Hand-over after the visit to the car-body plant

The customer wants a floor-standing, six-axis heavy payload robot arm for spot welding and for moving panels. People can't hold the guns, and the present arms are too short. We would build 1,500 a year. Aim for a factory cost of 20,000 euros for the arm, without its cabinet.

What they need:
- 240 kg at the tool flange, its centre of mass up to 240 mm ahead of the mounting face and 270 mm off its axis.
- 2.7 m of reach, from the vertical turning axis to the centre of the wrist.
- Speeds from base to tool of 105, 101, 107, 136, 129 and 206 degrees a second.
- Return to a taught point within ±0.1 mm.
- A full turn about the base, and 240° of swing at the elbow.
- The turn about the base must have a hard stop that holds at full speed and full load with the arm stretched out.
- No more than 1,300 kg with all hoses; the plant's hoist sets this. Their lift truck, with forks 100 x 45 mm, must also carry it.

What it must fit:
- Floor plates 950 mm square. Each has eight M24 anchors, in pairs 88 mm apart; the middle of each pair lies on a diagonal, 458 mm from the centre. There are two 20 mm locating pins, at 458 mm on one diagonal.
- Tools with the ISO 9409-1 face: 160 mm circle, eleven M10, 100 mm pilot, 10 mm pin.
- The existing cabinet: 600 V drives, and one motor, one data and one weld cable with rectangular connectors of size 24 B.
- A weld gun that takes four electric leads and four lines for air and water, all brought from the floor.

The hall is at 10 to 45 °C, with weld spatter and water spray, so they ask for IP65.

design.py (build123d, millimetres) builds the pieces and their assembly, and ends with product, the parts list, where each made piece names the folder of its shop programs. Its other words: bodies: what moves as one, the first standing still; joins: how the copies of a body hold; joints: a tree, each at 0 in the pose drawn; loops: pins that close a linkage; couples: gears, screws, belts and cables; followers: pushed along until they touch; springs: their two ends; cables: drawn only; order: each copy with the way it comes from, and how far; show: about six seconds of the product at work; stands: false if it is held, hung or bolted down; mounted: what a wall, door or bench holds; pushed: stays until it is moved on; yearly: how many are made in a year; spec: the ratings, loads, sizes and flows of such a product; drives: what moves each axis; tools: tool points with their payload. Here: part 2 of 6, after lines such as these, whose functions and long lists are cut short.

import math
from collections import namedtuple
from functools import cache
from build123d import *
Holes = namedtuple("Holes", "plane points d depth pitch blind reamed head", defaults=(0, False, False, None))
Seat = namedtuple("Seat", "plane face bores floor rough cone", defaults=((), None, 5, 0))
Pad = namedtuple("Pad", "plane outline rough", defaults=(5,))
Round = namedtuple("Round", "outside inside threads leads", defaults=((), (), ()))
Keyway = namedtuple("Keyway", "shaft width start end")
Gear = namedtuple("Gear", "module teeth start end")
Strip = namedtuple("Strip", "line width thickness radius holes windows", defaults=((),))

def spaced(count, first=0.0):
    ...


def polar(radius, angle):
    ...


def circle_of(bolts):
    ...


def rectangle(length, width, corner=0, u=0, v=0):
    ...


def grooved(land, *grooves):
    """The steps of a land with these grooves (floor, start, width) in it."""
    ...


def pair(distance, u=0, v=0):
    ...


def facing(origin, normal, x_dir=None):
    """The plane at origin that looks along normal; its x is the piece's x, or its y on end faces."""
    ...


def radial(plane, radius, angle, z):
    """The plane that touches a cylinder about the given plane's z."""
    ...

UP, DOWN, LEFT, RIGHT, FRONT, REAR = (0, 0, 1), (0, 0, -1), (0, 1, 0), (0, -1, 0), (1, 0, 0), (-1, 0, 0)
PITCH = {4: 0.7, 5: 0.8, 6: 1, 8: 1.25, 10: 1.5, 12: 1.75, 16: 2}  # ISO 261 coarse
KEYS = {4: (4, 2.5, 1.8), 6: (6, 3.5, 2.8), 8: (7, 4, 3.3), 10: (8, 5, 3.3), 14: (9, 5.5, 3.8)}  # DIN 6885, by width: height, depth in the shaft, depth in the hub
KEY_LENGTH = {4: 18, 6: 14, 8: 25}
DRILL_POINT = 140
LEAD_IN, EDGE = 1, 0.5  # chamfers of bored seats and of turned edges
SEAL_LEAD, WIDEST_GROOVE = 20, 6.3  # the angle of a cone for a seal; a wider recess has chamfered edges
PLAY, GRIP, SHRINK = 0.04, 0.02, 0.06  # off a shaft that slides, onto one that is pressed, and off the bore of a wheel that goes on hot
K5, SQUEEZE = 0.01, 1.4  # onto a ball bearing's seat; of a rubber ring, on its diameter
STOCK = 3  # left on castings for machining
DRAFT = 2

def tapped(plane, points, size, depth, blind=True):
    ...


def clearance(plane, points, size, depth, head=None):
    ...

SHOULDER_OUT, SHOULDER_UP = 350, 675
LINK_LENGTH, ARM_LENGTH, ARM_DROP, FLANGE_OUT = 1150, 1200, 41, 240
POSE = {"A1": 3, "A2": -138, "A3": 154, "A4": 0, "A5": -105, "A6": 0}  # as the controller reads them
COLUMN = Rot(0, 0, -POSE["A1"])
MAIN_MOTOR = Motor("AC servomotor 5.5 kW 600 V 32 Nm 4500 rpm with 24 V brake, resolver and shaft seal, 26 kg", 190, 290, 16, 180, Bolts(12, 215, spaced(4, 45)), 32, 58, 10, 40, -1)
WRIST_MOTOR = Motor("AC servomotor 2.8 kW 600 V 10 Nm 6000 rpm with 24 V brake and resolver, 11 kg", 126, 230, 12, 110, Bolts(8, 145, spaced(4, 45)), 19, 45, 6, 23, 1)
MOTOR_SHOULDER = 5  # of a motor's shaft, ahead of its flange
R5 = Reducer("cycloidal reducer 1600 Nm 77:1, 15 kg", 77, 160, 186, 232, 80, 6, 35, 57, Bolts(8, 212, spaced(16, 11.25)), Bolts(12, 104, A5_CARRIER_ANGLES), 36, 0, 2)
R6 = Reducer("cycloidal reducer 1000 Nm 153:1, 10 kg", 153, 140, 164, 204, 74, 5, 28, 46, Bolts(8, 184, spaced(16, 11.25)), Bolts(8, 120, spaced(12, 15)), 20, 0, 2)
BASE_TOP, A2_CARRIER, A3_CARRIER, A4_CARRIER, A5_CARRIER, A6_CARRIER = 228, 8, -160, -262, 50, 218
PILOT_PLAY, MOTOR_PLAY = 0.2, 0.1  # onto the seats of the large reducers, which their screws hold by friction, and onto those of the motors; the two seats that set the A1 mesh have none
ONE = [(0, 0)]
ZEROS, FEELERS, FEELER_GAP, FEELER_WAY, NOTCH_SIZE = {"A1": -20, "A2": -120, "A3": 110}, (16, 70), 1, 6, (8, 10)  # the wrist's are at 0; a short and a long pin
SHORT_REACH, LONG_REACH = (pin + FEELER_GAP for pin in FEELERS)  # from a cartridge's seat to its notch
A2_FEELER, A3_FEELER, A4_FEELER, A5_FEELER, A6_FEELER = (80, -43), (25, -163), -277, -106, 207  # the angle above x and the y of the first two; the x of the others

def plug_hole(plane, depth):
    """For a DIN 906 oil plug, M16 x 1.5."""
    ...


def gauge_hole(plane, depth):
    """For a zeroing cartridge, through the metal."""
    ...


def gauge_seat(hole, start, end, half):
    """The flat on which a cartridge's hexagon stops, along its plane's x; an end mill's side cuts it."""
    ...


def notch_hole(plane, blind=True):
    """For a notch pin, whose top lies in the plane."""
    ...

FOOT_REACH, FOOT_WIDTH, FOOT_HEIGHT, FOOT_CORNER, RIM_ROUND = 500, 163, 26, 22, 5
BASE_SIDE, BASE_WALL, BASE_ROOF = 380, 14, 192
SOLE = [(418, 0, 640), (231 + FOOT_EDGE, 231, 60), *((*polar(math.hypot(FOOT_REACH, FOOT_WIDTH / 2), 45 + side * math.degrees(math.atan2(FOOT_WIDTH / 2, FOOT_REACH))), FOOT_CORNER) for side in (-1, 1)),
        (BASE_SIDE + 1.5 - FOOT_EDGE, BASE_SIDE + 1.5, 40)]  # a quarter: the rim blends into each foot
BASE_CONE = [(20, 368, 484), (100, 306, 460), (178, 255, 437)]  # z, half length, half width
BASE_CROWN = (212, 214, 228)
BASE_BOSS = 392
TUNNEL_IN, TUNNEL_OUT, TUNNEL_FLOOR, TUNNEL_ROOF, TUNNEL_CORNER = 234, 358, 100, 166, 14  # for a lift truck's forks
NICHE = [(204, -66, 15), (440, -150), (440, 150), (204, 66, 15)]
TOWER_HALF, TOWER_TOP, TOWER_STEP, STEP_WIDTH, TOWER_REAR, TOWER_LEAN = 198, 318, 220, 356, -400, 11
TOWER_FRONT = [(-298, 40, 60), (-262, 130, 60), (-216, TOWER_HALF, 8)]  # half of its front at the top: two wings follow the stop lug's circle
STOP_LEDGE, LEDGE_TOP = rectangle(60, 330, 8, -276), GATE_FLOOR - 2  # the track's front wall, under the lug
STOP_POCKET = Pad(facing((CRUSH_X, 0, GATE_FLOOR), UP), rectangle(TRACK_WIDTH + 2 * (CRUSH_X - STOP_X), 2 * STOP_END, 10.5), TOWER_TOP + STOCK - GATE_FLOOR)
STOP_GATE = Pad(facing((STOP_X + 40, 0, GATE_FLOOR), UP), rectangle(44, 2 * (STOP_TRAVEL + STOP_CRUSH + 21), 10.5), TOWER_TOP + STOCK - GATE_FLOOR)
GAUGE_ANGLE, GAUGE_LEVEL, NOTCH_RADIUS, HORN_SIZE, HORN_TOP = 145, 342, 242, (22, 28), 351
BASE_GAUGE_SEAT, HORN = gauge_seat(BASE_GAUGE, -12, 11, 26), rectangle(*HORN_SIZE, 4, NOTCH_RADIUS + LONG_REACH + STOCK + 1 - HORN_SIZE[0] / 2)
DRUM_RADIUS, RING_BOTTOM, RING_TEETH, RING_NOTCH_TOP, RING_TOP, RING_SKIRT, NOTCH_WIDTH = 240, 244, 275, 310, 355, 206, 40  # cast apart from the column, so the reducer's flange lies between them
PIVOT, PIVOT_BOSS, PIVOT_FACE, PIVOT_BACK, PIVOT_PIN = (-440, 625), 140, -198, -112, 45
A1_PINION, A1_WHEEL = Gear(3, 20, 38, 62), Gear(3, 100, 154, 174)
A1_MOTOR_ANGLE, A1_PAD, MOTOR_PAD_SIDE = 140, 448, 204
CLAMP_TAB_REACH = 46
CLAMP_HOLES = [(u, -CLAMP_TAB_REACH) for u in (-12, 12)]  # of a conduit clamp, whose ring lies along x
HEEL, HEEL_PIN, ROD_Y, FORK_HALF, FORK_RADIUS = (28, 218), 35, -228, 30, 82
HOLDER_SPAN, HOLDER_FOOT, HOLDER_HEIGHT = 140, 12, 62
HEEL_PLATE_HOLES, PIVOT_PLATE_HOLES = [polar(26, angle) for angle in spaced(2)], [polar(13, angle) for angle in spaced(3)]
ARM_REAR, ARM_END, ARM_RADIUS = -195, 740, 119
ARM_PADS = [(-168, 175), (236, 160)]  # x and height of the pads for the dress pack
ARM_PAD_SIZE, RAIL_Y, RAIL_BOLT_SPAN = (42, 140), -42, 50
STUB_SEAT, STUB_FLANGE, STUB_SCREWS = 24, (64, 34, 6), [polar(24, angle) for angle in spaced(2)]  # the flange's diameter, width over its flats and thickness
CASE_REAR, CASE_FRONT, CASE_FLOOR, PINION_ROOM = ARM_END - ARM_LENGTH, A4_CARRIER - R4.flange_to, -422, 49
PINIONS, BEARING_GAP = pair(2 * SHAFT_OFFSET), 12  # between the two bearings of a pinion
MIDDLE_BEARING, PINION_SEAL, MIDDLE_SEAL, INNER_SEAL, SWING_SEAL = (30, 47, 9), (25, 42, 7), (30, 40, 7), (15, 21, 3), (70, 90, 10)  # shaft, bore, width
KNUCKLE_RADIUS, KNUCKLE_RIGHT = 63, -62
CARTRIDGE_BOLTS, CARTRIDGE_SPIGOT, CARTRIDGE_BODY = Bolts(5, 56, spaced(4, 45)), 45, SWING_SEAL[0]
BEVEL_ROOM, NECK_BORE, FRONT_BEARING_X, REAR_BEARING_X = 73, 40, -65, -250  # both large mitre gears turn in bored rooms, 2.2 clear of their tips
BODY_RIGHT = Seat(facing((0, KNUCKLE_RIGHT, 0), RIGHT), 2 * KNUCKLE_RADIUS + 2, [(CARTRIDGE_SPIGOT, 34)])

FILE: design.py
BODY_EAR = [(-244, -80), (-244, -96, 4), (-260, -113, 4), (-286, -113, 2), (-286, -95), (A4_CARRIER - 4, -95), (A4_CARRIER - 4, -80)]  # it reaches over the A4 reducer's nose
BODY_CARTRIDGE_HOLES = tapped(BODY_RIGHT.plane, circle_of(CARTRIDGE_BOLTS), 5, 11)
FORK_LEFT, FORK_RIGHT, FORK_ROUND, DISC_RADIUS = A5_CARRIER + 3, -66, 6, 118
DISC_FACE, COVER_FACE, COVER_THICKNESS, CAP_HEIGHT = A5_CARRIER + R5.flange_from, -134, 14, 31
SIDE_GEAR, CROSS_X = Gear(2, 28, 5, 21), 105  # two like gears with an idler between them
IDLER_ANGLE = math.degrees(math.acos(CROSS_X / 2 / (SIDE_GEAR.module * SIDE_GEAR.teeth)))
IDLER_AT = polar(SIDE_GEAR.module * SIDE_GEAR.teeth, IDLER_ANGLE)
COVER = [(-92, -86, 84), (40, -94, 110), (88, -66, 50), (166, -60, 46), (166, 60, 46), (88, 66, 50), (40, 94, 110), (-92, 86, 84)]
COVER_ROUND, COVER_SCREWS = 5, [(x, side * z) for x, z in ((-68, 38), (0, 77), (73, 56), (144, 38)) for side in (-1, 1)]
COVER_HOLES = clearance(facing((0, 0, COVER_THICKNESS), UP), COVER_SCREWS, 6, COVER_THICKNESS, (11, 5))
COVER_GASKET, COVER_WINDOW = (1, 0.8), [(-64, -77, 60), (143, -30, 28), (143, 30, 28), (-64, 77, 60)]  # its thickness, free and squeezed
DISC = [(-DISC_RADIUS, -DISC_RADIUS, 117), (26, -DISC_RADIUS, 150), (150, -78), (150, 78), (26, DISC_RADIUS, 150), (-DISC_RADIUS, DISC_RADIUS, 117)]
BARREL_FRONT, GEAR_FLOOR = A6_CARRIER - R6.flange_to, -106
SWING_BARREL = [(0, 76), (22, 76), (62, 107), (102, 133, 8), (102, BARREL_FRONT + STOCK), (0, BARREL_FRONT + STOCK)]
BRIDGE = [(66, -6), (105, -58), (140, -60), (140, 60), (105, 58), (66, 6)]
CAP_BORE, CAP_DEPTH, CAP_FLANGE = R5.body + PILOT_PLAY, 24, 12
CAP = [(CAP_BORE / 2 + 1, 0), (R5.flange / 2, 0), (R5.flange / 2, CAP_FLANGE, 2), (97.5, CAP_FLANGE), (96.5, 28, 6), (60, CAP_HEIGHT, 80), (0, CAP_HEIGHT), (0, CAP_DEPTH), (CAP_BORE / 2, CAP_DEPTH), (CAP_BORE / 2, 2.7)]
CAP_HOLES = clearance(facing((0, 0, CAP_FLANGE), UP), circle_of(R5.case_bolts), 8, CAP_FLANGE)
CAP_GAUGE = gauge_hole(facing((A5_FEELER, 0, CAP_FLANGE), UP), CAP_FLANGE)
BODY_NOTCH = notch_hole(facing((A5_FEELER, A5_CARRIER + R5.flange_to + CAP_FLANGE - LONG_REACH, 0), LEFT))
SWING_LEFT = Seat(facing((0, DISC_FACE, 0), LEFT), R5.flange + 10, [(R5.body, DISC_FACE - FORK_LEFT - 3)])
SWING_FRONT = Seat(facing((BARREL_FRONT, 0, 0), FRONT), 212, [(R6.body, 29), (46, 68)], 0)
SWING_BEARING = Seat(facing((0, GEAR_FLOOR, 0), RIGHT), 0, [(SWING_SEAL[1] - GRIP, 36), (82, 40)])
SWING_CARTRIDGE = Seat(facing((CROSS_X, GEAR_FLOOR, 0), RIGHT), 0, [(CARTRIDGE_BODY + 1, KNUCKLE_RIGHT - GEAR_FLOOR), (CARTRIDGE_SPIGOT, 98)], 0)
COVER_PLANE = facing((0, COVER_FACE, 0), RIGHT)
SWING_COVER_PAD = Pad(COVER_PLANE, rectangle(280, 204, 10.5, 37))
SWING_POCKETS = [Seat(facing((x, COVER_FACE, z), RIGHT), 0, [(d, GEAR_FLOOR - COVER_FACE)], 0) for x, z, d in ((0, 0, 134), (CROSS_X, 0, 82), (*IDLER_AT, 66))]
IDLER_SEAT = 24
SWING_IDLER_HOLE = Holes(facing((0, GEAR_FLOOR, 0), RIGHT), [IDLER_AT], 12, IDLER_SEAT + 1, blind=True, reamed=True)
SWING_PLUGS = [plug_hole(radial(COVER_PLANE, 93, angle, (COVER_FACE - GEAR_FLOOR) / 2), 27) for angle in (120, 240)]
SWING_FEELER_WAY = Holes(SWING_LEFT.plane, [(A5_FEELER, 0)], FEELER_WAY, DISC_FACE - FORK_LEFT)
SWING_CASE_HOLES = tapped(SWING_LEFT.plane, circle_of(R5.case_bolts), 8, 22)
SWING_FRONT_HOLES = tapped(SWING_FRONT.plane, circle_of(R6.case_bolts), 8, 19)
SWING_COVER_HOLES = tapped(COVER_PLANE, COVER_SCREWS, 6, 15)
SWING_CARTRIDGE_HOLES = tapped(facing((CROSS_X, KNUCKLE_RIGHT, 0), RIGHT), circle_of(CARTRIDGE_BOLTS), 5, 11)

# ---------------------------------------------------------------- wrist drive train
# From its motor to its reducer A6 runs 1 to 1, so no gear of it bears more than 13 N m.
# The spur gears run at up to 15 m/s, and the shop grinds no flanks. So none is carburised and quenched whole: they are finish-hobbed in tempered steel, only their teeth are induction-hardened, and their flanks
# are polished. These bear 510 MPa at the rated torque and 790 at the peak, of the 1150 that they stand, and the backlash leaves 0.08 after the hardening's scatter
BIG_BEVEL, SMALL_BEVEL = Gear(2.5, 26, 12, 65), Gear(2, 20, 10, 35)  # start: face width; end: from the apex to the hub's back
MITRE_BEARING, SHIM = (25, 37, 7), (17, 12, 1)  # the first small mitre gear runs in the large one, close behind its teeth; between a hub and its bearing
SPUR_WIDTH, A4_GEAR_X, A4_GEAR_SEAT, A5_GEAR_X, BACKLASH = 18, -390, 50, -416, 0.18
SPUR_WHEEL, SPUR_PINION_TEETH, A5_HUB = Gear(2, 62, 0, SPUR_WIDTH), 20, 10
A5_WHEEL = SPUR_WHEEL._replace(start=A5_HUB, end=A5_HUB + SPUR_WIDTH)
# Each drive tube is ground inside at both ends, pressed onto its two end pieces up to their collars, pinned, and balanced with them to G6.3; these fit their shafts with 0.02 of play.
TUBE, TUBE_SEAT, TUBE_REAR, TUBE_FRONT, PIN_FROM_END = (40, 2), 36.5, -114, ARM_END - 4, 12  # on their bearings they whirl at 8000 rpm or more, and run at 5300 at most
TUBE_LENGTH, SPIGOT, SPIGOT_LENGTH = TUBE_FRONT - TUBE_REAR, TUBE_SEAT + 3 * GRIP, 2 * PIN_FROM_END
TUBE_SEATS = [(0, SPIGOT_LENGTH + 2), (TUBE_LENGTH - SPIGOT_LENGTH - 2, TUBE_LENGTH)]
PINION_TAIL, TAILS, CENTRE_HOLE = 28, (20, 14), 3  # the length of a shaft's tail; its diameter on a pinion and on the inner shaft


def pinion_shaft(gear_x):
    start = gear_x - 1 - CASE_REAR + PINION_TAIL
    return Round([(TAILS[0] - PLAY / 2, PINION_TAIL), (20 + K5, PINION_TAIL + 24 + BEARING_GAP), (25, start), (44, start + SPUR_WIDTH + 2)]), Gear(2, SPUR_PINION_TEETH, start, start + SPUR_WIDTH + 2)


def cross_hole(radius, z, side=FRONT):
    """For a coiled spring pin."""
    return Holes(facing((radius * side[0], radius * side[1], z), side), ONE, 5, 2 * radius)


def gear_blank(gear, bore, hub=0):
    return Round([(hub, gear.start)] * bool(hub) + [(gear.module * (gear.teeth + 2), gear.end)], [(bore, gear.end)])


MIDDLE_REAR, MIDDLE, INNER, NEEDLE_LENGTH, MITRE_RECESS = CASE_REAR, MIDDLE_BEARING[0], INNER_SEAL[0], 12, SMALL_BEVEL.end + 2.5  # the two shafts' diameters; the large mitre gear's bore begins behind its recess
MIDDLE_LENGTH, LARGE_GROOVE = -MITRE_RECESS - MIDDLE_REAR, (28.6, 1.6)  # DIN 471 for 30
CLIP_GROOVES = [A5_GEAR_X - A5_HUB - LARGE_GROOVE[1] - 0.05, A5_GEAR_X + SPUR_WIDTH + 0.05, REAR_BEARING_X - MIDDLE_BEARING[2] - LARGE_GROOVE[1]]
MIDDLE_SHAFT = Round([*grooved(MIDDLE, *((LARGE_GROOVE[0], x - MIDDLE_REAR, LARGE_GROOVE[1]) for x in CLIP_GROOVES)), (MIDDLE, MIDDLE_LENGTH)],
                     [(INNER_SEAL[1] - GRIP, INNER_SEAL[2] + NEEDLE_LENGTH), (INNER + 2, MIDDLE_LENGTH)], leads=[(MIDDLE, 0, 1)])
MIDDLE_KEYS = [Keyway(MIDDLE, 8, x - MIDDLE_REAR, x + KEY_LENGTH[8] - MIDDLE_REAR) for x in (A5_GEAR_X - A5_HUB + 1.5, FRONT_BEARING_X + 1)]  # 66 MPa on their flanks at the peak torque
INNER_REAR = CASE_REAR - PINION_TAIL
# The mitre gears' thrust seats them on the bearings behind. The small ones have a circlip in front; the large ones and those on the reducers go on with retaining compound
SHAFT_NOSE, NOSE_LAND, SMALL_GROOVE = 12.6, 1.2, (11.5, 1.1)  # from the gear's apex to the shaft's end, and on to the groove; DIN 471 for 12
INNER_LENGTH = -SHAFT_NOSE - INNER_REAR
INNER_CLIP, NOSE_KEY = INNER_LENGTH - NOSE_LAND - SMALL_GROOVE[1], 3.6
INNER_KEY = Keyway(12, 4, INNER_LENGTH - NOSE_KEY - KEY_LENGTH[4], INNER_LENGTH - NOSE_KEY)
SHAFT_BUSH, PINION_BUSH = (Round([(SPIGOT, SPIGOT_LENGTH), (TUBE[0], SPIGOT_LENGTH + 2), (nose, PINION_TAIL - 0.4)], [(tail, PINION_TAIL - 0.4)]) for tail, nose in zip(TAILS[::-1], (22, 25)))
BEARING_SPACER = Round([(PINION_SEAL[0], BEARING_GAP)], [(20, BEARING_GAP)], leads=[(PINION_SEAL[0], 0, 0.8)])  # the pinion's seal runs on it
# The couplings and the pulley shaft slide on their keys, so a motor or the whole wrist draws off. The shaft's pulley then stays on its stub: the A3 reducer's case lets it follow 4 of the journal's 12.
END_PLAY = 1  # behind each drive shaft, to the motor shaft's shoulder or the pulley's hub: it takes up the scatter of the lengths and the forearm's shrinking in the cold
COUPLING_REAR = ARM_REAR + MOTOR_SHOULDER + END_PLAY
COUPLING = Round([(32, TUBE_REAR - 4 - COUPLING_REAR), (TUBE[0], TUBE_REAR - COUPLING_REAR), (SPIGOT, TUBE_REAR + SPIGOT_LENGTH - COUPLING_REAR)],
                 [(WRIST_MOTOR.shaft + PLAY / 2, 43), (20, TUBE_REAR + SPIGOT_LENGTH - COUPLING_REAR)])
PULLEY_REAR, PULLEY_WIDTH, PULLEY_FLANGE, PULLEY_HUB, MOTOR_HUB, PULLEY_TEETH, BELT_PITCH, BELT_WIDTH = -153, 17, 2, (40, 16), 24, 44, 5, 15  # each pulley has one flange, on opposite sides
PULLEY_SHAFT_REAR, PULLEY_LENGTH = PULLEY_REAR + 14, PULLEY_WIDTH + PULLEY_FLANGE + PULLEY_HUB[1]
PULLEY_SHAFT = Round([(20 - PLAY / 2, PULLEY_REAR + PULLEY_LENGTH + END_PLAY - PULLEY_SHAFT_REAR), (TUBE[0], TUBE_REAR - PULLEY_SHAFT_REAR), (SPIGOT, TUBE_REAR + SPIGOT_LENGTH - PULLEY_SHAFT_REAR)], leads=[(20 - PLAY / 2, 0, 1)])
PULLEY_KEY = Keyway(20, 6, 4, 4 + KEY_LENGTH[6])
PULLEY_STUB = Round([(20 - PLAY / 2, 12), (STUB_SEAT - PLAY, 12 + PULLEY_REAR - ARM_REAR), (STUB_FLANGE[0], 12 + PULLEY_REAR - ARM_REAR + STUB_FLANGE[2])])
STUB_FACE = facing((0, 0, PULLEY_STUB.outside[-1][1]), UP)
STUB_HOLES = clearance(STUB_FACE, STUB_SCREWS, 6, STUB_FLANGE[2])
STUB_FLATS = [Pad(STUB_FACE.offset(-STUB_FLANGE[2] - 0.5), rectangle(84, 24, 10.5, 0, side * (STUB_FLANGE[1] + 24) / 2), STUB_FLANGE[2] + 0.5) for side in (1, -1)]
CARTRIDGE_AT, CARTRIDGE_LENGTH = SMALL_BEVEL.end + SHIM[2], 68
CARTRIDGE = Round([(CARTRIDGE_SPIGOT - PLAY, -KNUCKLE_RIGHT - CARTRIDGE_AT), (CARTRIDGE_BODY + K5, CARTRIDGE_LENGTH)], [(28 - K5, 8), (23, CARTRIDGE_LENGTH - 8), (28 - K5, CARTRIDGE_LENGTH)],
                  leads=[(CARTRIDGE_BODY + K5, CARTRIDGE_LENGTH, 1.5)])
CARTRIDGE_HOLES = clearance(facing((0, 0, CARTRIDGE_LENGTH), UP), circle_of(CARTRIDGE_BOLTS), 5, 42, (9, 6))
SIDE_GEAR_AT = CARTRIDGE_AT + CARTRIDGE_LENGTH + SHIM[2] + 0.1
CROSS_CLIP = SIDE_GEAR_AT + SIDE_GEAR.end + 0.1 - SHAFT_NOSE
CROSS_SHAFT = Round([*grooved(12 + K5, *((SMALL_GROOVE[0], z, SMALL_GROOVE[1]) for z in (NOSE_LAND, CROSS_CLIP))), (12 + K5, 117)])
IDLER_GEAR, IDLER_PIN_AT = SIDE_GEAR._replace(start=0, end=SIDE_GEAR.end - SIDE_GEAR.start), -GEAR_FLOOR - IDLER_SEAT
IDLER, IDLER_CLIP = gear_blank(IDLER_GEAR, 28 - K5), SIDE_GEAR_AT + SIDE_GEAR.end + 0.1 - IDLER_PIN_AT
IDLER_PIN = Round([(12 + 2 * GRIP, IDLER_SEAT), (SHIM[0], SIDE_GEAR_AT + SIDE_GEAR.start - IDLER_PIN_AT), *grooved(12 + K5, (SMALL_GROOVE[0], IDLER_CLIP, SMALL_GROOVE[1])), (12 + K5, 48)])
CROSS_KEYS = [Keyway(12, 4, start, start + KEY_LENGTH[4]) for start in (NOSE_KEY, CROSS_CLIP - 2 - KEY_LENGTH[4])]
A1_PINION_HUB = 48  # the pinion slides over the motor's key up to the shaft's shoulder, and a set screw, laid in threadlocker, holds it there
A1_PINION_SET_SCREW = tapped(facing((0, A1_PINION_HUB / 2, A1_PINION.start / 2), LEFT), ONE, 6, (A1_PINION_HUB - MAIN_MOTOR.shaft) / 2, blind=False)
SPUR_GEARS = {  # teeth, blank, width of the key
    "A1 pinion": (A1_PINION, gear_blank(A1_PINION, MAIN_MOTOR.shaft + PLAY / 2, A1_PINION_HUB), MAIN_MOTOR.key), "A4 gear": (SPUR_WHEEL, gear_blank(SPUR_WHEEL, A4_GEAR_SEAT - SHRINK), 14),
    "A5 gear": (A5_WHEEL, gear_blank(A5_WHEEL, MIDDLE + PLAY / 2, 46), 8), "Side gear": (SIDE_GEAR, gear_blank(SIDE_GEAR, 12 + K5 + PLAY / 2, 25), 4)}
PINION_PIN_HOLE, BUSH_PIN_HOLE, INNER_PIN_HOLE = (cross_hole(d / 2, PIN_FROM_END) for d in (TAILS[0], SPIGOT, TAILS[1]))
TUBE_PIN_HOLES = [cross_hole(TUBE[0] / 2, PIN_FROM_END, LEFT), cross_hole(TUBE[0] / 2, TUBE_LENGTH - PIN_FROM_END)]
COUPLING_PIN_HOLE, PULLEY_PIN_HOLE = (cross_hole(SPIGOT / 2, TUBE_REAR + PIN_FROM_END - rear, LEFT) for rear in (COUPLING_REAR, PULLEY_SHAFT_REAR))
INNER_SHAFT = Round([(TAILS[1] - PLAY / 2, PINION_TAIL), (INNER, -SMALL_BEVEL.end - INNER_REAR), *grooved(12, (SMALL_GROOVE[0], INNER_CLIP, SMALL_GROOVE[1])), (12, INNER_LENGTH)], leads=[(INNER, PINION_TAIL, 0.5 + PLAY / 4)])
A1_PINION_AT = A1_PAD - BASE_TOP - A1_WHEEL.start + 1 - A1_PINION.end

# ---------------------------------------------------------------- tool flange, after ISO 9409-1: circle 160, pilot 100 H7, 11 x M10, pin 10 H7
FLANGE_DIAMETER, FLANGE_PILOT, FLANGE_SKIRT = 200, (100, 8), (170, 14.5)  # the skirt reaches back over the reducer's nose
FLANGE_REAR = A6_CARRIER - 4 - FLANGE_SKIRT[1]
FLANGE_LENGTH = FLANGE_OUT - FLANGE_REAR
TOOL_FLANGE = Round([(FLANGE_DIAMETER, FLANGE_LENGTH)], [FLANGE_SKIRT, (R6.carrier, A6_CARRIER - FLANGE_REAR), (0, FLANGE_LENGTH - FLANGE_PILOT[1]), (FLANGE_PILOT[0], FLANGE_LENGTH)])
FLANGE_FACE, TOOL_CIRCLE, ADAPTER_SCREWS = facing((0, 0, FLANGE_LENGTH), UP), [polar(80, angle) for angle in spaced(12, 90)], [polar(90, angle) for angle in spaced(4, 45)]
FLANGE_HOLES = [clearance(FLANGE_FACE, circle_of(R6.carrier_bolts), 8, FLANGE_OUT - A6_CARRIER, (14, 9)), tapped(FLANGE_FACE, TOOL_CIRCLE[1:], 10, 17), Holes(FLANGE_FACE, TOOL_CIRCLE[:1], 10, 10, blind=True, reamed=True),
                tapped(FLANGE_FACE, ADAPTER_SCREWS, 6, 14)]
FLANGE_GAUGE = gauge_hole(radial(Plane.XY, R6.body / 2 + SHORT_REACH, 0, A6_FEELER - FLANGE_REAR), 16)
FLANGE_GAUGE_SEAT = gauge_seat(FLANGE_GAUGE, -9, 7, 26)
# The adapter repeats the standard face: all eleven screws pass through it into the flange, and a ring and a dowel locate it, each leaving half of its bore to the tool.
ADAPTER_THICKNESS, ADAPTER_RADIUS, ADAPTER_EAR, FLANGE_DOWEL = 20, 106, (-25, 134, 44), (10, 18)  # the ear's angle, reach and width
ADAPTER_FACE, RING_IN_FLANGE, CENTRING_LENGTH = facing((0, 0, ADAPTER_THICKNESS), UP), FLANGE_PILOT[1] - 0.5, 18.5
CENTRING_RING = Round([(FLANGE_PILOT[0] - PLAY / 2, RING_IN_FLANGE), (FLANGE_PILOT[0] + 4 * GRIP, CENTRING_LENGTH)], [(84, CENTRING_LENGTH)])
ADAPTER_HOLES = [clearance(ADAPTER_FACE, ADAPTER_SCREWS, 6, ADAPTER_THICKNESS, (11, 7)), Holes(ADAPTER_FACE, TOOL_CIRCLE[:1], FLANGE_DOWEL[0], ADAPTER_THICKNESS, reamed=True),
                 clearance(ADAPTER_FACE, TOOL_CIRCLE[1:], 10, ADAPTER_THICKNESS)]  # its own screws, the pin, and the tool's screws

# ---------------------------------------------------------------- counterbalance: x from its pivot on the column toward the heel
# Oil on the rod's side pushes against the two nitrogen accumulators. At 20 C it stands at 112 bar with the link arm upright, 164 with it level, and 207 after a fast move; at 55 C that peak is 238,
# or 72% of the 330 at which the bursting disc opens. With the link arm level it pulls with 31 to 39 kN, and takes 6.3 to 7.9 kN m off the A2 drive.
# The range needs 271 of stroke and the forward buffer, crushed flat, 302; the piston has 308. The threads are tightened to their shoulders and locked with adhesive, but for the barrel's rear one:
# that is backed off by less than a turn, until the accumulators stand above and below the barrel, and set by its lock nut.
heel = (Pos(SHOULDER_OUT, 0, SHOULDER_UP) * Rot(0, POSE["A2"], 0) * Pos(HEEL[0], 0, HEEL[1])).position
EYE_DISTANCE = math.hypot(heel.X - PIVOT[0], heel.Z - PIVOT[1])
BALANCE = COLUMN * Pos(PIVOT[0], ROD_Y, PIVOT[1]) * Rot(0, math.degrees(math.atan2(PIVOT[1] - heel.Z, heel.X - PIVOT[0])), 0)
Eye = namedtuple("Eye", "radius width neck reach bearing thread")
ROD_STUD, STUD_RELIEF, BARREL_SIZE = 27, 24, 75  # the threads of the rod and the base, their undercut, and the barrel's outside and threads; all of pitch 2
CYLINDER_EYE, ROD_EYE = Eye(62, 50, 56, 78, (45, 68, 32, 25), ROD_STUD), Eye(40, 40, 42, 84, (35, 55, 25, 20), ROD_STUD)  # with square edges
BORE, ROD, BARREL_REAR, HEAD_REAR, HEAD_FLAT, PORT_X, ACCUMULATOR_Z, GAUGE_Z = 60, 35, 95, 330, 50, 372, 104, 72  # bore and rod
ROD_LENGTH, ROD_THREAD = 418, 28
CYLINDER_BASE = Round([(ROD_STUD, ROD_THREAD - 4), (STUD_RELIEF, ROD_THREAD), (88, 64)], [(0, 44), (BARREL_SIZE + 1, 48), (BARREL_SIZE, 64)], [(True, ROD_STUD, 2, 0, ROD_THREAD - 4), (False, BARREL_SIZE, 2, 48, 64)])
BASE_REAR, LOCK_NUT = CYLINDER_EYE.reach - ROD_THREAD, (98, 13, 8, 3.5)  # DIN 981 KM 15: outside and width; a slot's width and depth
BASE_FLATS = [Pad(facing((side * 85 / 2, 0, 46), (side, 0, 0)), rectangle(50, 60, 10.5), 2) for side in (1, -1)]  # for a spanner; the lower one seats the breather
# The room behind the piston breathes through a filter
BREATHER = [Holes(BASE_FLATS[1].plane.shift_origin(BASE_FLATS[1].plane.origin - Vector(0, 0, 10)), ONE, 10, 8, 1, True), Holes(facing((-26, 0, 44), UP), ONE, 5, 9, blind=True)]
BREATHER.append(Holes(BREATHER[0].plane, ONE, 5, 18, blind=True))
# The barrel's end seats on the head's floor; the oil goes out through its cross holes and back along its outside to the ports
BARREL_LENGTH, BARREL_SEAL, BACK_UP, SPIGOT_SEAT = 339, (67, 262, 266.8), 1.4, 71  # the groove's floor, start and end
BARREL = Round([*grooved(BARREL_SIZE, (72, 36, 4), (72, 231, 4)), (BARREL_SIZE, 253), (SPIGOT_SEAT - PLAY, BARREL_SEAL[1]), BARREL_SEAL[::2], (SPIGOT_SEAT - PLAY, 270), (68, BARREL_LENGTH)], [(BORE, BARREL_LENGTH)],
               [(True, BARREL_SIZE, 2, 0, 36), (True, BARREL_SIZE, 2, 235, 253)], [(BORE, 0, 1.2)])
BARREL_FLATS = [Pad(facing((side * 70 / 2, 0, 56), (side, 0, 0)), rectangle(54, 22, 10.5), 3) for side in (1, -1)]  # for a spanner
BARREL_PORTS = [Holes(radial(Plane.XY, BARREL.outside[-1][0] / 2, angle, BARREL_LENGTH - 7), ONE, 6, 5) for angle in spaced(4)]
HEAD_DEPTH, HEAD_NOSE = BARREL_REAR + BARREL_LENGTH - HEAD_REAR, 84
# Seal grooves after ISO 7425 and ISO 5597, as (floor, start, width): a step seal with a U-cup behind it on the rod, a slipper seal between two guide bands on the piston
STEP_SEAL, ROD_CUP, PISTON_SEAL, GUIDE_BANDS = (45.7, HEAD_DEPTH + 3, 4.2), (43, HEAD_DEPTH + 11, 6.3), (49, 12, 4.2), [(56.9, z, 4) for z in (3, 21)]
ROD_BUSH, SEAL_GAP, ROD_GROUND = (39, HEAD_DEPTH + 20, 20), 0.3, ROD - 0.07  # the bush's H7 seat, start and length; on the diameter; the rod is 35 f7 with its chrome
CYLINDER_HEAD = Round([(112, 68), (HEAD_NOSE, sum(ROD_BUSH[1:]))], [(BARREL_SIZE, 18), (BARREL_SIZE + 1, 22), (SPIGOT_SEAT, HEAD_DEPTH), *grooved(ROD + SEAL_GAP, STEP_SEAL, ROD_CUP, ROD_BUSH)],
                      [(False, BARREL_SIZE, 2, 0, 18)], [(SPIGOT_SEAT, 22, 1)])
HEAD_FLATS = [Pad(facing((side * HEAD_FLAT, 0, 34), (side, 0, 0)), rectangle(74, 92, 10.5), 7) for side in (1, -1)]
BLOCK, BLOCK_SCREWS = (44, 46, 81), [(u, v) for u, v, _ in rectangle(30, 30)]
HEAD_PORTS = [group for side in (1, -1) for plane in [facing((side * HEAD_FLAT, 0, PORT_X - HEAD_REAR), (side, 0, 0))] for group in (Holes(plane, ONE, 8, 16), tapped(plane, BLOCK_SCREWS, 6, 11))]
BLOCK_HOLES = [clearance(facing((0, 0, BLOCK[2]), UP), BLOCK_SCREWS, 6, BLOCK[2]), Holes(facing((0, 0, 0), DOWN), ONE, 8, 58, blind=True, head=(14, 1.5)),
               Holes(facing((-BLOCK[0] / 2, 0, ACCUMULATOR_Z - HEAD_FLAT), REAR), ONE, 18, 16, 1.5, True), Holes(facing((0, -BLOCK[1] / 2, GAUGE_Z - HEAD_FLAT), RIGHT), ONE, 16, BLOCK[1], 1.5)]

PISTON_ROD = Round([(ROD_STUD, ROD_THREAD - 4), (STUD_RELIEF, ROD_THREAD), (ROD_GROUND, ROD_LENGTH - ROD_THREAD), (STUD_RELIEF, ROD_LENGTH - ROD_THREAD + 4), (ROD_STUD, ROD_LENGTH)], (),
                   [(True, ROD_STUD, 2, 0, ROD_THREAD - 4), (True, ROD_STUD, 2, ROD_LENGTH - ROD_THREAD + 4, ROD_LENGTH)], [(ROD_GROUND, ROD_LENGTH - ROD_THREAD, 1.5)])
ROD_SOCKET = Holes(facing((0, 0, 0), DOWN), ONE, 12, 15, blind=True)  # broached to a hexagon 12 deep, for a key
PISTON = Round([*grooved(BORE - SEAL_GAP, GUIDE_BANDS[0], PISTON_SEAL, GUIDE_BANDS[1]), (BORE - SEAL_GAP, ROD_THREAD)], [(ROD_STUD, ROD_THREAD - 4), (STUD_RELIEF + 4, ROD_THREAD)], [(False, ROD_STUD, 2, 0, ROD_THREAD - 4)])
PISTON_HOLES = Holes(facing((0, 0, 0), DOWN), pair(40), 5, 6, blind=True)  # for a face spanner
ROD_REAR = EYE_DISTANCE - ROD_EYE.reach + ROD_THREAD - ROD_LENGTH
BELLOWS_REAR = HEAD_REAR + 68
BELLOWS_VENT, BELLOWS_VENT_CIRCLE = 8, 68  # the bellows breathes through four sieves in its end wall, round the rod's eye; their mesh is left out
PIVOT_SHAFT = Round([(PIVOT_PIN + 4 * GRIP, 58), (54, 72), (PIVOT_PIN - PLAY / 2, 103.8)])
PIVOT_SHAFT_HOLES = tapped(facing((0, 0, PIVOT_SHAFT.outside[-1][1]), UP), PIVOT_PLATE_HOLES, 8, 17)
HEEL_SHAFT, HEEL_SPACER = Round([(HEEL_PIN - PLAY / 2, 119.8)]), (42.4, 3.2, 17)  # the spacers centre the rod's eye in the heel
PLATE_THICKNESS, HEEL_PLATE, PIVOT_PLATE = 6, 68, 54

# ---------------------------------------------------------------- dress pack
MOTOR_CABLES = (13, 7)  # power and resolver
HOSE, CONDUIT, CLAMP_HEIGHT, CLAMP_TAB = 70, 50, 34, 5
RAIL, RAIL_GROOVE, RAIL_REAR, RAIL_FRONT, RAIL_Z = (90, 25), (8, 3), -232, 690, ARM_PADS[0][1]
RAIL_SECTION = [(side * (RAIL[0] / 2 - depth), side * z) for side in (1, -1)
                for depth, z in ((0, -RAIL[1] / 2), (0, -RAIL_GROOVE[0] / 2), (RAIL_GROOVE[1], -RAIL_GROOVE[0] / 2), (RAIL_GROOVE[1], RAIL_GROOVE[0] / 2), (0, RAIL_GROOVE[0] / 2), (0, RAIL[1] / 2))]
RAIL_TOP, RETRACTOR_Z, RETRACTOR, RETRACTOR_ENDS, COLLAR_LENGTH, COLLAR_SOCKET = RAIL_Z + RAIL[1], 292, (130, 5), (-232, 530), 96, 30
RETRACTOR_LENGTH = RETRACTOR_ENDS[1] - RETRACTOR_ENDS[0] - 2 * (COLLAR_LENGTH - COLLAR_SOCKET)
SEAT_LENGTH, SEAT_FLANGE, HOSE_STROKE = 36, 16, 300  # the loop behind the tube gives this much hose to the wrist, against 105 to 300 N
HOSE_GRIP = (90, HOSE - 2, 10)  # clamped round the hose in the rear seat, so the hose draws the spring together
SPRING_SEAT = Round([(RETRACTOR[0] - 2 * RETRACTOR[1] - 2, SEAT_FLANGE), (81.6, SEAT_LENGTH)], [(HOSE_GRIP[0] - 4 * GRIP, HOSE_GRIP[2]), (HOSE + 1, SEAT_LENGTH)])
SPRING = {"wire": 6, "outer": 94, "active_coils": 30, "free_length": 760, "fitted_length": RETRACTOR_LENGTH - 2 * SEAT_FLANGE}
COLLAR_FOOT, FAR_HOLDER_X, SIDE_HOLDER, COUPLER_X, ARM_CLAMP_X = 18, 150, (430, 141), 630, 350
COLLAR_CHEEK, COLLAR_XS = 8, (RETRACTOR_ENDS[0] + COLLAR_FOOT, RETRACTOR_ENDS[1] - COLLAR_FOOT)
RAIL_SIDE_HOLES = [tapped(facing((0, side * RAIL[0] / 2, RAIL[1] / 2), (0, side, 0)), [(x, 0) for x in COLLAR_XS], 8, 19) for side in (-1, 1)]
SIDE_PLATE, SIDE_PLATE_THICKNESS = [(-44, 34, 6), (-18, 22, 10), (-18, -80, 10), (18, -80, 10), (18, 22, 10), (44, 34, 6), (44, 82, 6), (-44, 82, 6)], 8
SIDE_PLATE_SCREWS = [(u, RAIL_Z + RAIL[1] / 2 - SIDE_HOLDER[1]) for u in (-30, 30)]
RAIL_FACE = facing((0, 0, RAIL[1]), UP)
RAIL_PAD_HOLES, RAIL_COUPLER_HOLES = clearance(RAIL_FACE, [point for x, _ in ARM_PADS for point in pair(RAIL_BOLT_SPAN, x)], 8, RAIL[1]), clearance(RAIL_FACE, pair(44, COUPLER_X), 8, RAIL[1])
RAIL_BRACKET_HOLES = tapped(RAIL_FACE, pair(50, FAR_HOLDER_X), 8, RAIL[1], blind=False)
RAIL_CLAMP_HOLES = tapped(facing((ARM_CLAMP_X, 14 - CLAMP_TAB_REACH, 0), DOWN), CLAMP_HOLES, 5, 13)
RAIL_PLATE_HOLES = tapped(facing((SIDE_HOLDER[0], -RAIL[0] / 2, SIDE_HOLDER[1] - RAIL_Z), RIGHT), SIDE_PLATE_SCREWS, 8, 19)
RAIL_CLIP_HOLE = tapped(facing((ARM_CLAMP_X + 66, 30, 0), DOWN, LEFT), ONE, 6, 14)
RAIL_HOLES = [RAIL_CLIP_HOLE, RAIL_PAD_HOLES, RAIL_COUPLER_HOLES, RAIL_BRACKET_HOLES, RAIL_CLAMP_HOLES, RAIL_PLATE_HOLES, *RAIL_SIDE_HOLES]
SPACER = (40, RAIL[0], RAIL_Z - ARM_PADS[1][1])
SPACER_HOLES = clearance(facing((0, 0, SPACER[2]), UP), pair(RAIL_BOLT_SPAN), 8, SPACER[2])
FAR_BRACKET = Strip([(-40, 2.5), (135, 2.5), (135, 40.5), (330, 40.5)], 70, 5, 7, [(0, 15, 0, 9), (0, 65, 0, 9), (2, 37, 0, 9), (2, 37 + HOLDER_SPAN, 0, 9)])
COLUMN_BRACKET = Strip([(402, 658), (402, 393), (DRUM_RADIUS + 5, 393), (DRUM_RADIUS + 5, 354)], 60, 6, 8, [(2, 25, -14, 9), (2, 25, 14, 9), (0, 19, 0, 9), (0, 19 + HOLDER_SPAN, 0, 9)])
ARM_ANGLE, ARM_LEVEL, CLAMP_RING, CLAMP_RING_THICKNESS = 127, 226, 113, 24  # the wrist holder's arm, about and along axis 6
CLAMP_BOSS, CLAMP_LUG, CLAMP_SLIT = (134, 44), (136, 36), 3  # reach and width
CLAMP_RING_HOLES = [tapped(facing((CLAMP_BOSS[0], 0, CLAMP_RING_THICKNESS / 2), FRONT), ONE, 16, CLAMP_BOSS[0] - FLANGE_DIAMETER / 2, blind=False),
                    clearance(facing((12 - CLAMP_LUG[0], -CLAMP_LUG[1] / 2, CLAMP_RING_THICKNESS / 2), RIGHT), ONE, 8, (CLAMP_LUG[1] - CLAMP_SLIT) / 2),
                    tapped(facing((12 - CLAMP_LUG[0], CLAMP_LUG[1] / 2, CLAMP_RING_THICKNESS / 2), LEFT), ONE, 8, (CLAMP_LUG[1] - CLAMP_SLIT) / 2, blind=False)]
CLAMP_RING_BORE = Seat(facing((0, 0, CLAMP_RING_THICKNESS), UP), 0, [(FLANGE_DIAMETER, CLAMP_RING_THICKNESS)], rough=1)
ADAPTER_SEAT = Seat(facing((0, 0, ADAPTER_THICKNESS), UP), 0, [(FLANGE_PILOT[0], ADAPTER_THICKNESS)], rough=1)
HOLDER_ROD = Round([(16, 24), (13, 28), (28, 98)], (), [(True, 16, 2, 0, 24)])
TOMMY_HOLE = Holes(facing((14, 0, 75), FRONT), ONE, 8, 28)  # for tightening it, locked with adhesive
HOLDER_BLOCK, HOLDER_BLOCK_AT, WRIST_HOLDER_AT = (90, 65, 90), 203, 333
LEADS = [  # for the tool: diameter, colour, and the way from the wrist holder
    (16, "#222326 rubber", [(5, -20, 150), (-45, -95, 195), (-105, -185, 145), (-150, -250, 10), (-170, -280, -155), (-165, -275, -300), (-160, -265, -385), (-170, -275, -425)]),
    (12, "#222326 rubber", [(30, -10, 135), (-5, -60, 185), (-60, -145, 145), (-120, -230, 15), (-145, -270, -160), (-140, -260, -330), (-120, -230, -510), (-105, -210, -680)]),
    (12, "#8a4a44 plastic", [(-5, -45, 95), (-45, -105, 95), (-100, -185, 40), (-130, -230, -105), (-130, -235, -270), (-120, -215, -425), (-80, -160, -510), (-30, -85, -575)]),
    (12, "#3f86b8 plastic", [(-25, -45, 85), (-60, -100, 80), (-110, -175, 30), (-140, -215, -115), (-140, -220, -280), (-130, -200, -405), (-90, -145, -480), (-40, -70, -545)]),
    (16, "#d8d2b8 plastic", [(-50, -30, 100), (-85, -85, 105), (-140, -160, 60), (-165, -205, -30), (-175, -215, -180), (-170, -210, -335), (-150, -175, -485), (-85, -85, -580)]),
    (12, "#4f8f6c plastic", [(-85, -35, 115), (-125, -100, 120), (-180, -175, 55), (-220, -240, -80), (-230, -250, -245), (-215, -230, -380), (-175, -175, -500), (-125, -100, -565)]),
    (16, "#222326 rubber", [(-60, -35, 140), (-110, -110, 165), (-165, -190, 75), (-195, -235, -60), (-195, -240, -225), (-185, -215, -395), (-175, -205, -470)]),
    (20, "#222326 rubber", [(-25, -25, 125), (-70, -90, 140), (-130, -175, 80), (-165, -230, -60), (-165, -230, -230), (-155, -215, -400), (-150, -205, -580)])]
LEAD_PLUGS = [(0, 26, 62, "zinc steel"), (1, 26, 62, "zinc steel"), (7, 26, 76, "zinc steel"), (6, 46, 96, "#222326 rubber")]  # on which lead, diameter, length
HOLDER_BLOCK_BORE = Seat(facing((HOLDER_BLOCK[0] / 2, 0, 7), FRONT), 0, [(28.1, HOLDER_BLOCK[0])], rough=1)
HOLDER_BLOCK_HOLES = [Holes(facing((0, HOLDER_BLOCK[1] / 2, 7), LEFT), [(-6, 0)], 16, 20, PITCH[16], head=(36, 2)), tapped(facing((0, 0, HOLDER_BLOCK[2] / 2), UP), [(26, 0)], 12, 26, blind=False)]
HOLDER_BLOCK_FLUTES, FLUTE = [facing((-HOLDER_BLOCK[0] / 2, HOLDER_BLOCK[1] / 2, z), LEFT) for z in (-30, -10, 10, 30)], (8, 12, 4)  # across its inner edge: width, reach and depth


# ---------------------------------------------------------------- sketches and features
def corners(points, closed=True):
    """For each corner (u, v) or (u, v, radius): the point, or the start, middle and end of its arc."""
    found = []
    for k, (u, v, *radius) in enumerate(points):
        here = Vector(u, v)
        if not radius or not radius[0] or not closed and k in (0, len(points) - 1):
            found.append((here,))
            continue
        back, on = ((Vector(*points[j % len(points)][:2]) - here).normalized() for j in (k - 1, k + 1))
        half = math.radians(back.get_angle(on)) / 2
        leg, rise = radius[0] / math.tan(half), radius[0] / math.sin(half) - radius[0]
        found.append((here + back * leg, here + (back + on).normalized() * rise, here + on * leg))
    return found


def outline(points, plane=Plane.XY):
    """The closed wire through these corners."""
    edges, found = [], corners(points)
    for corner, following in zip(found, found[1:] + found[:1]):
        if len(corner) == 3:
            edges.append(Edge.make_three_point_arc(*corner))
        if (following[0] - corner[-1]).length > 1e-6:
            edges.append(Edge.make_line(corner[-1], following[0]))
    return Wire(edges).transform_shape(plane.reverse_transform)


def sketch(points, plane=Plane.XY):
    return Face(outline(points, plane))


def side_plane(y):
    """Sketch plane for a side view (x, z) at this y; it looks to the right."""
    return facing((0, y, 0), RIGHT)


def prism(points, plane, height):
    return Solid.extrude(sketch(points, plane), plane.z_dir * height)


def slab(points, y0, y1):
    """A side view, extruded from y0 to y1."""
    return prism(points, side_plane(y1), y1 - y0)


def drafted(points, plane, height, angle=DRAFT):
    """A sketch, extruded along the plane's z with draft."""
    face = sketch(points, plane)
    return Solid.extrude_taper(face, plane.z_dir * height, angle)


def spun(points, plane=Plane.XY):
    """A half section (radius, z), revolved about the plane's z."""
    return Solid.revolve(sketch(points, Plane.XZ), 360, Axis.Z).transform_shape(plane.reverse_transform)


def ring(outer, inner, start, end, plane=Plane.XY):
    return spun([(inner / 2, start), (outer / 2, start), (outer / 2, end), (inner / 2, end)], plane)


def evened(rows, count):
    """Rows at even steps, on curves through the given ones that never overshoot them."""
    steps = [math.hypot(b[0] - a[0], max(abs(v - u) for u, v in zip(a[1:5], b[1:5]))) for a, b in zip(rows, rows[1:])]
    rates = [[(v - u) / h for u, v in zip(a, b)] for a, b, h in zip(rows, rows[1:], steps)]
    slopes = [rates[0], *([2 * p * q / (p + q) if p * q > 0 else 0 for p, q in zip(a, b)] for a, b in zip(rates, rates[1:])), rates[-1]]
    out = []
    for i in range(count):
        s, k = i * sum(steps) / (count - 1), 0
        while k < len(steps) - 1 and s > steps[k]:
            s, k = s - steps[k], k + 1
        t, h = s / steps[k], steps[k]
        out.append([(1 + 2 * t) * (1 - t) ** 2 * a + t * (1 - t) ** 2 * h * p + t * t * (3 - 2 * t) * b + t * t * (t - 1) * h * q for a, b, p, q in zip(rows[k], rows[k + 1], slopes[k], slopes[k + 1])])
    return out


def lofted(rows, parting=None, count=14, draft=DRAFT):
    """A smooth body along x through rows (x, y0, y1, z0, z1, corner); its sides lean in from the parting plane, "y" or "z" = 0."""
    lean, sections = math.tan(math.radians(draft)), []
    for x, y0, y1, z0, z1, corner, *cant in evened(rows, count):
        if parting == "z":
            points = [(y0, 0), (y0 - lean * z0, z0, corner), (y1 + lean * z0, z0, corner), (y1, 0), (y1 - lean * z1, z1, corner), (y0 + lean * z1 + sum(cant), z1, corner)]
        elif parting == "y":
            points = [(0, z0), (y1, z0 + lean * y1, corner), (y1, z1 - lean * y1, corner), (0, z1), (y0, z1 + lean * y0, corner), (y0, z0 - lean * y0, corner)]
        else:
            points = [(y0, z0, corner), (y1, z0, corner), (y1, z1, corner), (y0, z1, corner)]
        sections.append(outline(points, Plane.YZ.offset(x)))
    return Solid.make_loft(sections)


def oval_cone(levels, ruled=False):
    """A body through level ellipses (z, half length, half width)."""
    return Solid.make_loft([Wire([Edge.make_ellipse(b, a, Plane((0, 0, z), LEFT, UP))]) for z, a, b in levels], ruled)


def places(holes, sunk=0):
    """Where the screws of these holes bear."""
    return [holes.plane.location * Pos(u, v, -sunk - (holes.head[1] if holes.head else 0)) for u, v in holes.points]


def pilot_depth(holes):
    """How deep a blind hole is drilled at full size: three pitches past its thread, or 1.5 past its reamed length."""
    return holes.depth + 3 * holes.pitch + 1.5 * holes.reamed


def pilot_size(holes):
    return round(20 * (holes.d - holes.pitch)) / 20 if holes.pitch else holes.d - (0.25 if holes.d > 13 else 0.2) * holes.reamed


def drill(*groups, above=6):
    """Cuts groups of holes in the piece that is being built."""
    cutters = []
    for holes in groups:
        r, small = holes.d / 2, pilot_size(holes) / 2
        mouth = [(holes.head[0] / 2, above), (holes.head[0] / 2, -holes.head[1]), (r, -holes.head[1])] if holes.head else [(r, above)]
        end = [(r, -holes.depth - 0.5 - 3 * (holes.depth > 30)), (0, -holes.depth - 0.5 - 3 * (holes.depth > 30))]
        if holes.blind:
            deep = pilot_depth(holes)
            end = [(r, -holes.depth), *([(small, -holes.depth), (small, -deep)] if small < r else []), (0, -deep - small / math.tan(math.radians(DRILL_POINT / 2)))]
        cutter = spun([(0, above), *mouth, *end])
        cutters += [holes.plane.location * Pos(u, v) * cutter for u, v in holes.points]
    add(cutters, mode=Mode.SUBTRACT)


def bore(*seats):
    """Faces and bores seats in the piece that is being built; the first bore of each has a lead-in."""
    cutters = []
    for seat in seats:
        above = seat.rough
        points, level = [(0, above)] + ([(seat.face / 2, above), (seat.face / 2, 0)] if seat.face else []), 0
        for k, (d, depth) in enumerate(seat.bores):
            depth += 3 * (k == len(seat.bores) - 1 and seat.floor is None)
            mouth = ([] if seat.face else [(d / 2 + LEAD_IN, above)]) + [(d / 2 + LEAD_IN, 0), (d / 2, -LEAD_IN)]
            cone = [(d / 2 + seat.cone, level), (d / 2, level - seat.cone / math.tan(math.radians(SEAL_LEAD)))]
            points += (mouth if k == 0 else cone if seat.cone and k == len(seat.bores) - 1 else [(d / 2, level)]) + [(d / 2, -depth)]
            level = -depth
        cutters.append(spun(points + [(0, level)], seat.plane))
    add(cutters, mode=Mode.SUBTRACT)


def mill(*pads):
    """Mills flats and pockets in the piece that is being built."""
    add([prism(pad.outline, pad.plane, pad.rough + 1) for pad in pads], mode=Mode.SUBTRACT)


def cored(seat, out=STOCK + 10):
    """What a core leaves of a seat in the casting: its bores less the stock."""
    points, level = [(0, out)], out
    for k, (d, depth) in enumerate(seat.bores):
        floor = -depth - 6 if k == len(seat.bores) - 1 and seat.floor is None else STOCK - depth
        points += [(d / 2 - STOCK, level), (d / 2 - STOCK, floor)]
        level = floor
    return spun(points + [(0, level)], seat.plane)


def contour(piece, outward=1):
    """One side of a turned piece as (radius, z); its outside corners are chamfered, except those of grooves."""
    steps = piece.outside if outward > 0 else piece.inside or [(0, piece.outside[-1][1])]
    size = [-1e6] + [outward * d if d else 1e6 * -outward for d, _ in steps] + [-1e6]
    ends, points, leads = [0] + [z for _, z in steps], [], {(d, z): rise for d, z, rise in piece.leads}
    groove = lambda k: 0 < k <= len(steps) and size[k - 1] > size[k] < size[k + 1] and ends[k] - ends[k - 1] < WIDEST_GROOVE + 0.01
    for k, (d, end) in enumerate(steps, 1):
        edge = max([EDGE] + [0.6 * pitch for male, major, pitch, *_ in piece.threads if major == d and male == (outward > 0)])
        for z, way, other in ((ends[k - 1], 1, k - 1), (end, -1, k + 1)):
            rise, run = (leads[d, z], round(leads[d, z] / math.tan(math.radians(SEAL_LEAD)), 1)) if (d, z) in leads else (edge, edge)
            broken = (d, z) in leads or d and size[k] - size[other] >= 2 * edge + 0.4 and not groove(other)
            points += [(d / 2 - outward * rise, z), (d / 2, z + way * run)][::way] if broken else [(d / 2, z)]
    return points


def half_section(piece):
    return sketch(contour(piece) + contour(piece, -1)[::-1], Plane.XZ)


def flank(module, teeth, backlash=BACKLASH):
    """An involute flank of 20 degrees from root to tip, as (radius, angle from the tooth's middle)."""
    pitch = module * teeth / 2
    base, root, tip = pitch * math.cos(math.radians(20)), pitch - 1.25 * module, pitch + module
    involute = lambda r: math.tan(angle := math.acos(min(base / r, 1))) - angle
    low = max(base, root)
    return [(r, math.degrees((math.pi * module - backlash) / (4 * pitch) + involute(pitch) - involute(r))) for r in [root] * (root < base) + [low + (tip - low) * k / 3 for k in range(4)]]


def toothed(profile, teeth):
    return [polar(r, middle + side * half) for middle in spaced(teeth) for side in (-1, 1) for r, half in profile[::-side]]


def cut_teeth(gear):
    """Hobs the piece that is being built; each flank is the arc that lies on the involute."""
    pitch, (root, low), flanks = gear.module * gear.teeth / 2, flank(gear.module, gear.teeth)[0], flank(gear.module, gear.teeth)[-4:]
    rim, gap = pitch + 2 * gear.module, 360 / gear.teeth
    sides = [[polar(r, half if side > 0 else gap - half) for r, half in flanks] for side in (1, -1)]
    edges = [Edge.make_three_point_arc(a, (Vector(b) + Vector(c)) / 2 + (Vector(b) + Vector(c) - Vector(a) - Vector(d)) / 16, d) for a, b, c, d in sides]
    floor = [sides[0][0], *([polar(root, low), polar(root, gap - low)] if root < flanks[0][0] else []), sides[1][0]]
    mouth = [edges[0] @ 1, edges[0] @ 1 + (edges[0] % 1) * 0.2, polar(rim, gap / 2), edges[1] @ 1 + (edges[1] % 1) * 0.2, edges[1] @ 1]
    space = Solid.extrude(Face(Wire(edges + [Edge.make_line(a, b) for line in (floor, mouth) for a, b in zip(line, line[1:])])), (0, 0, gear.end - gear.start))
    add([Pos(0, 0, gear.start) * Rot(0, 0, angle) * space for angle in spaced(gear.teeth)], mode=Mode.SUBTRACT)


def meshing(wheel_teeth, pinion_teeth, direction):
    """The turn of a pinion that stands in this direction from a wheel with a tooth at 0."""
    return direction + 180 - 180 / pinion_teeth + direction * wheel_teeth / pinion_teeth


def key_solid(key, extra=0):
    """A parallel key in its place, or with extra the room for it; a short one has square ends."""
    (height, depth, _), length = KEYS[key.width], key.end - key.start
    return prism(rectangle(key.width, length, (key.width / 2 - 0.01) * (length > 2 * key.width)), facing((key.shaft / 2 - depth, 0, (key.start + key.end) / 2), FRONT), height + extra)


def hub_keyway(shaft, width, start, end):
    return prism(rectangle(shaft / 2 + KEYS[width][2], width + PLAY / 2, 0, (shaft / 2 + KEYS[width][2]) / 2), Plane.XY.offset(start), end - start)


def strip_leg(strip, leg, along=0.0, across=0.0):
    """The middle plane of a strip's leg at this place: x runs along the leg, z to the left of its line."""
    a, b = (Vector(x, 0, z) for x, z in strip.line[leg:leg + 2])
    way = (b - a).normalized()
    return Plane(a + way * along + Vector(0, across, 0), way, way.cross(Vector(0, 1, 0)))


def bent(strip):
    """A bent strip with its holes and windows."""
    sides, half = [], strip.thickness / 2
    normals = [strip_leg(strip, leg).z_dir for leg in range(len(strip.line) - 1)]
    for side in (1, -1):
        points = []
        for k, (x, z) in enumerate(strip.line):
            a, b = normals[max(k - 1, 0)], normals[min(k, len(normals) - 1)]
            shift = (a + b) * (side * half / (1 + a.dot(b)))
            inner = a.cross(b).Y * side < 0
            points.append((x + shift.X, z + shift.Z, (0 < k < len(normals)) * (strip.radius + strip.thickness * (not inner))))
        sides += points[::side]
    with BuildPart() as part:
        add(slab(sides, -strip.width / 2, strip.width / 2))
        add([ring(d, 0, -half - 1, half + 1, strip_leg(strip, *at)) for *at, d in strip.holes], mode=Mode.SUBTRACT)
        for *at, length, width in strip.windows:
            add(prism(rectangle(length, width, 2), strip_leg(strip, *at).offset(-half - 1), strip.thickness + 2), mode=Mode.SUBTRACT)
    return part.part


# ---------------------------------------------------------------- castings: each is its outer form, less the room that cores take, then machined
@cache
def base_form():
    rear = lambda z: TOWER_REAR + z * math.tan(math.radians(TOWER_LEAN))
    with BuildPart() as cone:
        add([oval_cone(BASE_CONE), oval_cone([BASE_CONE[-1], BASE_CROWN])])
        add(drafted(rectangle(1000, 2 * BASE_SIDE), Plane.XY, 300), mode=Mode.INTERSECT)
        fillet(cone.edges().filter_by(lambda e: abs(e.center().Y) > 340 and e.center().Z > 60 and e.length > 60 and abs((e @ 0).X - (e @ 1).X) > 20), 9)
    with BuildPart() as part:
        side = SOLE + [(-x, y, corner) for x, y, corner in SOLE[:0:-1]]
        extrude(sketch(side + [(-x, -y, corner) for x, y, corner in side], Plane.XY.offset(-STOCK)), FOOT_HEIGHT + STOCK, dir=UP)
        draft(part.faces().filter_by(Axis.Z, reverse=True), Plane.XY.offset(-STOCK), DRAFT)
        fillet(part.faces().sort_by(Axis.Z)[-1].edges(), RIM_ROUND)
        levels = []
        for z, lean in ((-STOCK, 7), (TOWER_TOP + STOCK, 0)):
            half = [(x + lean, y + lean * (y == TOWER_HALF), corner) for x, y, corner in TOWER_FRONT] + [(rear(z), TOWER_HALF + lean, 8)]
            levels.append(outline([(x, -y, corner) for x, y, corner in half[::-1]] + half, Plane.XY.offset(z)))
        add([cone.part, Solid.make_loft(levels), drafted(rectangle(190, STEP_WIDTH, 12, -235), Plane.XY.offset(10), TOWER_STEP - 10),
             drafted(STOP_LEDGE, Plane.XY.offset(TOWER_STEP - 10), LEDGE_TOP - TOWER_STEP + 10), Rot(0, 0, GAUGE_ANGLE) * drafted(HORN, Plane.XY.offset(TOWER_TOP), HORN_TOP - TOWER_TOP),
             spun([(0, 150), (BASE_BOSS / 2 + 3, 150), (BASE_BOSS / 2, BASE_TOP + 6 + STOCK), (0, BASE_TOP + 6 + STOCK)])])
        add(drafted([(x, -y, *r) for x, y, *r in NICHE], facing((0, 0, 230), DOWN), 230 - TUNNEL_FLOOR), mode=Mode.SUBTRACT)
        for pad in (STOP_POCKET, STOP_GATE):
            add(drafted([(u - math.copysign(STOCK, u), v - math.copysign(STOCK, v), r) for u, v, r in pad.outline], facing(pad.plane.origin + Vector(0, 0, pad.rough), DOWN), pad.rough - STOCK), mode=Mode.SUBTRACT)
    return part.part
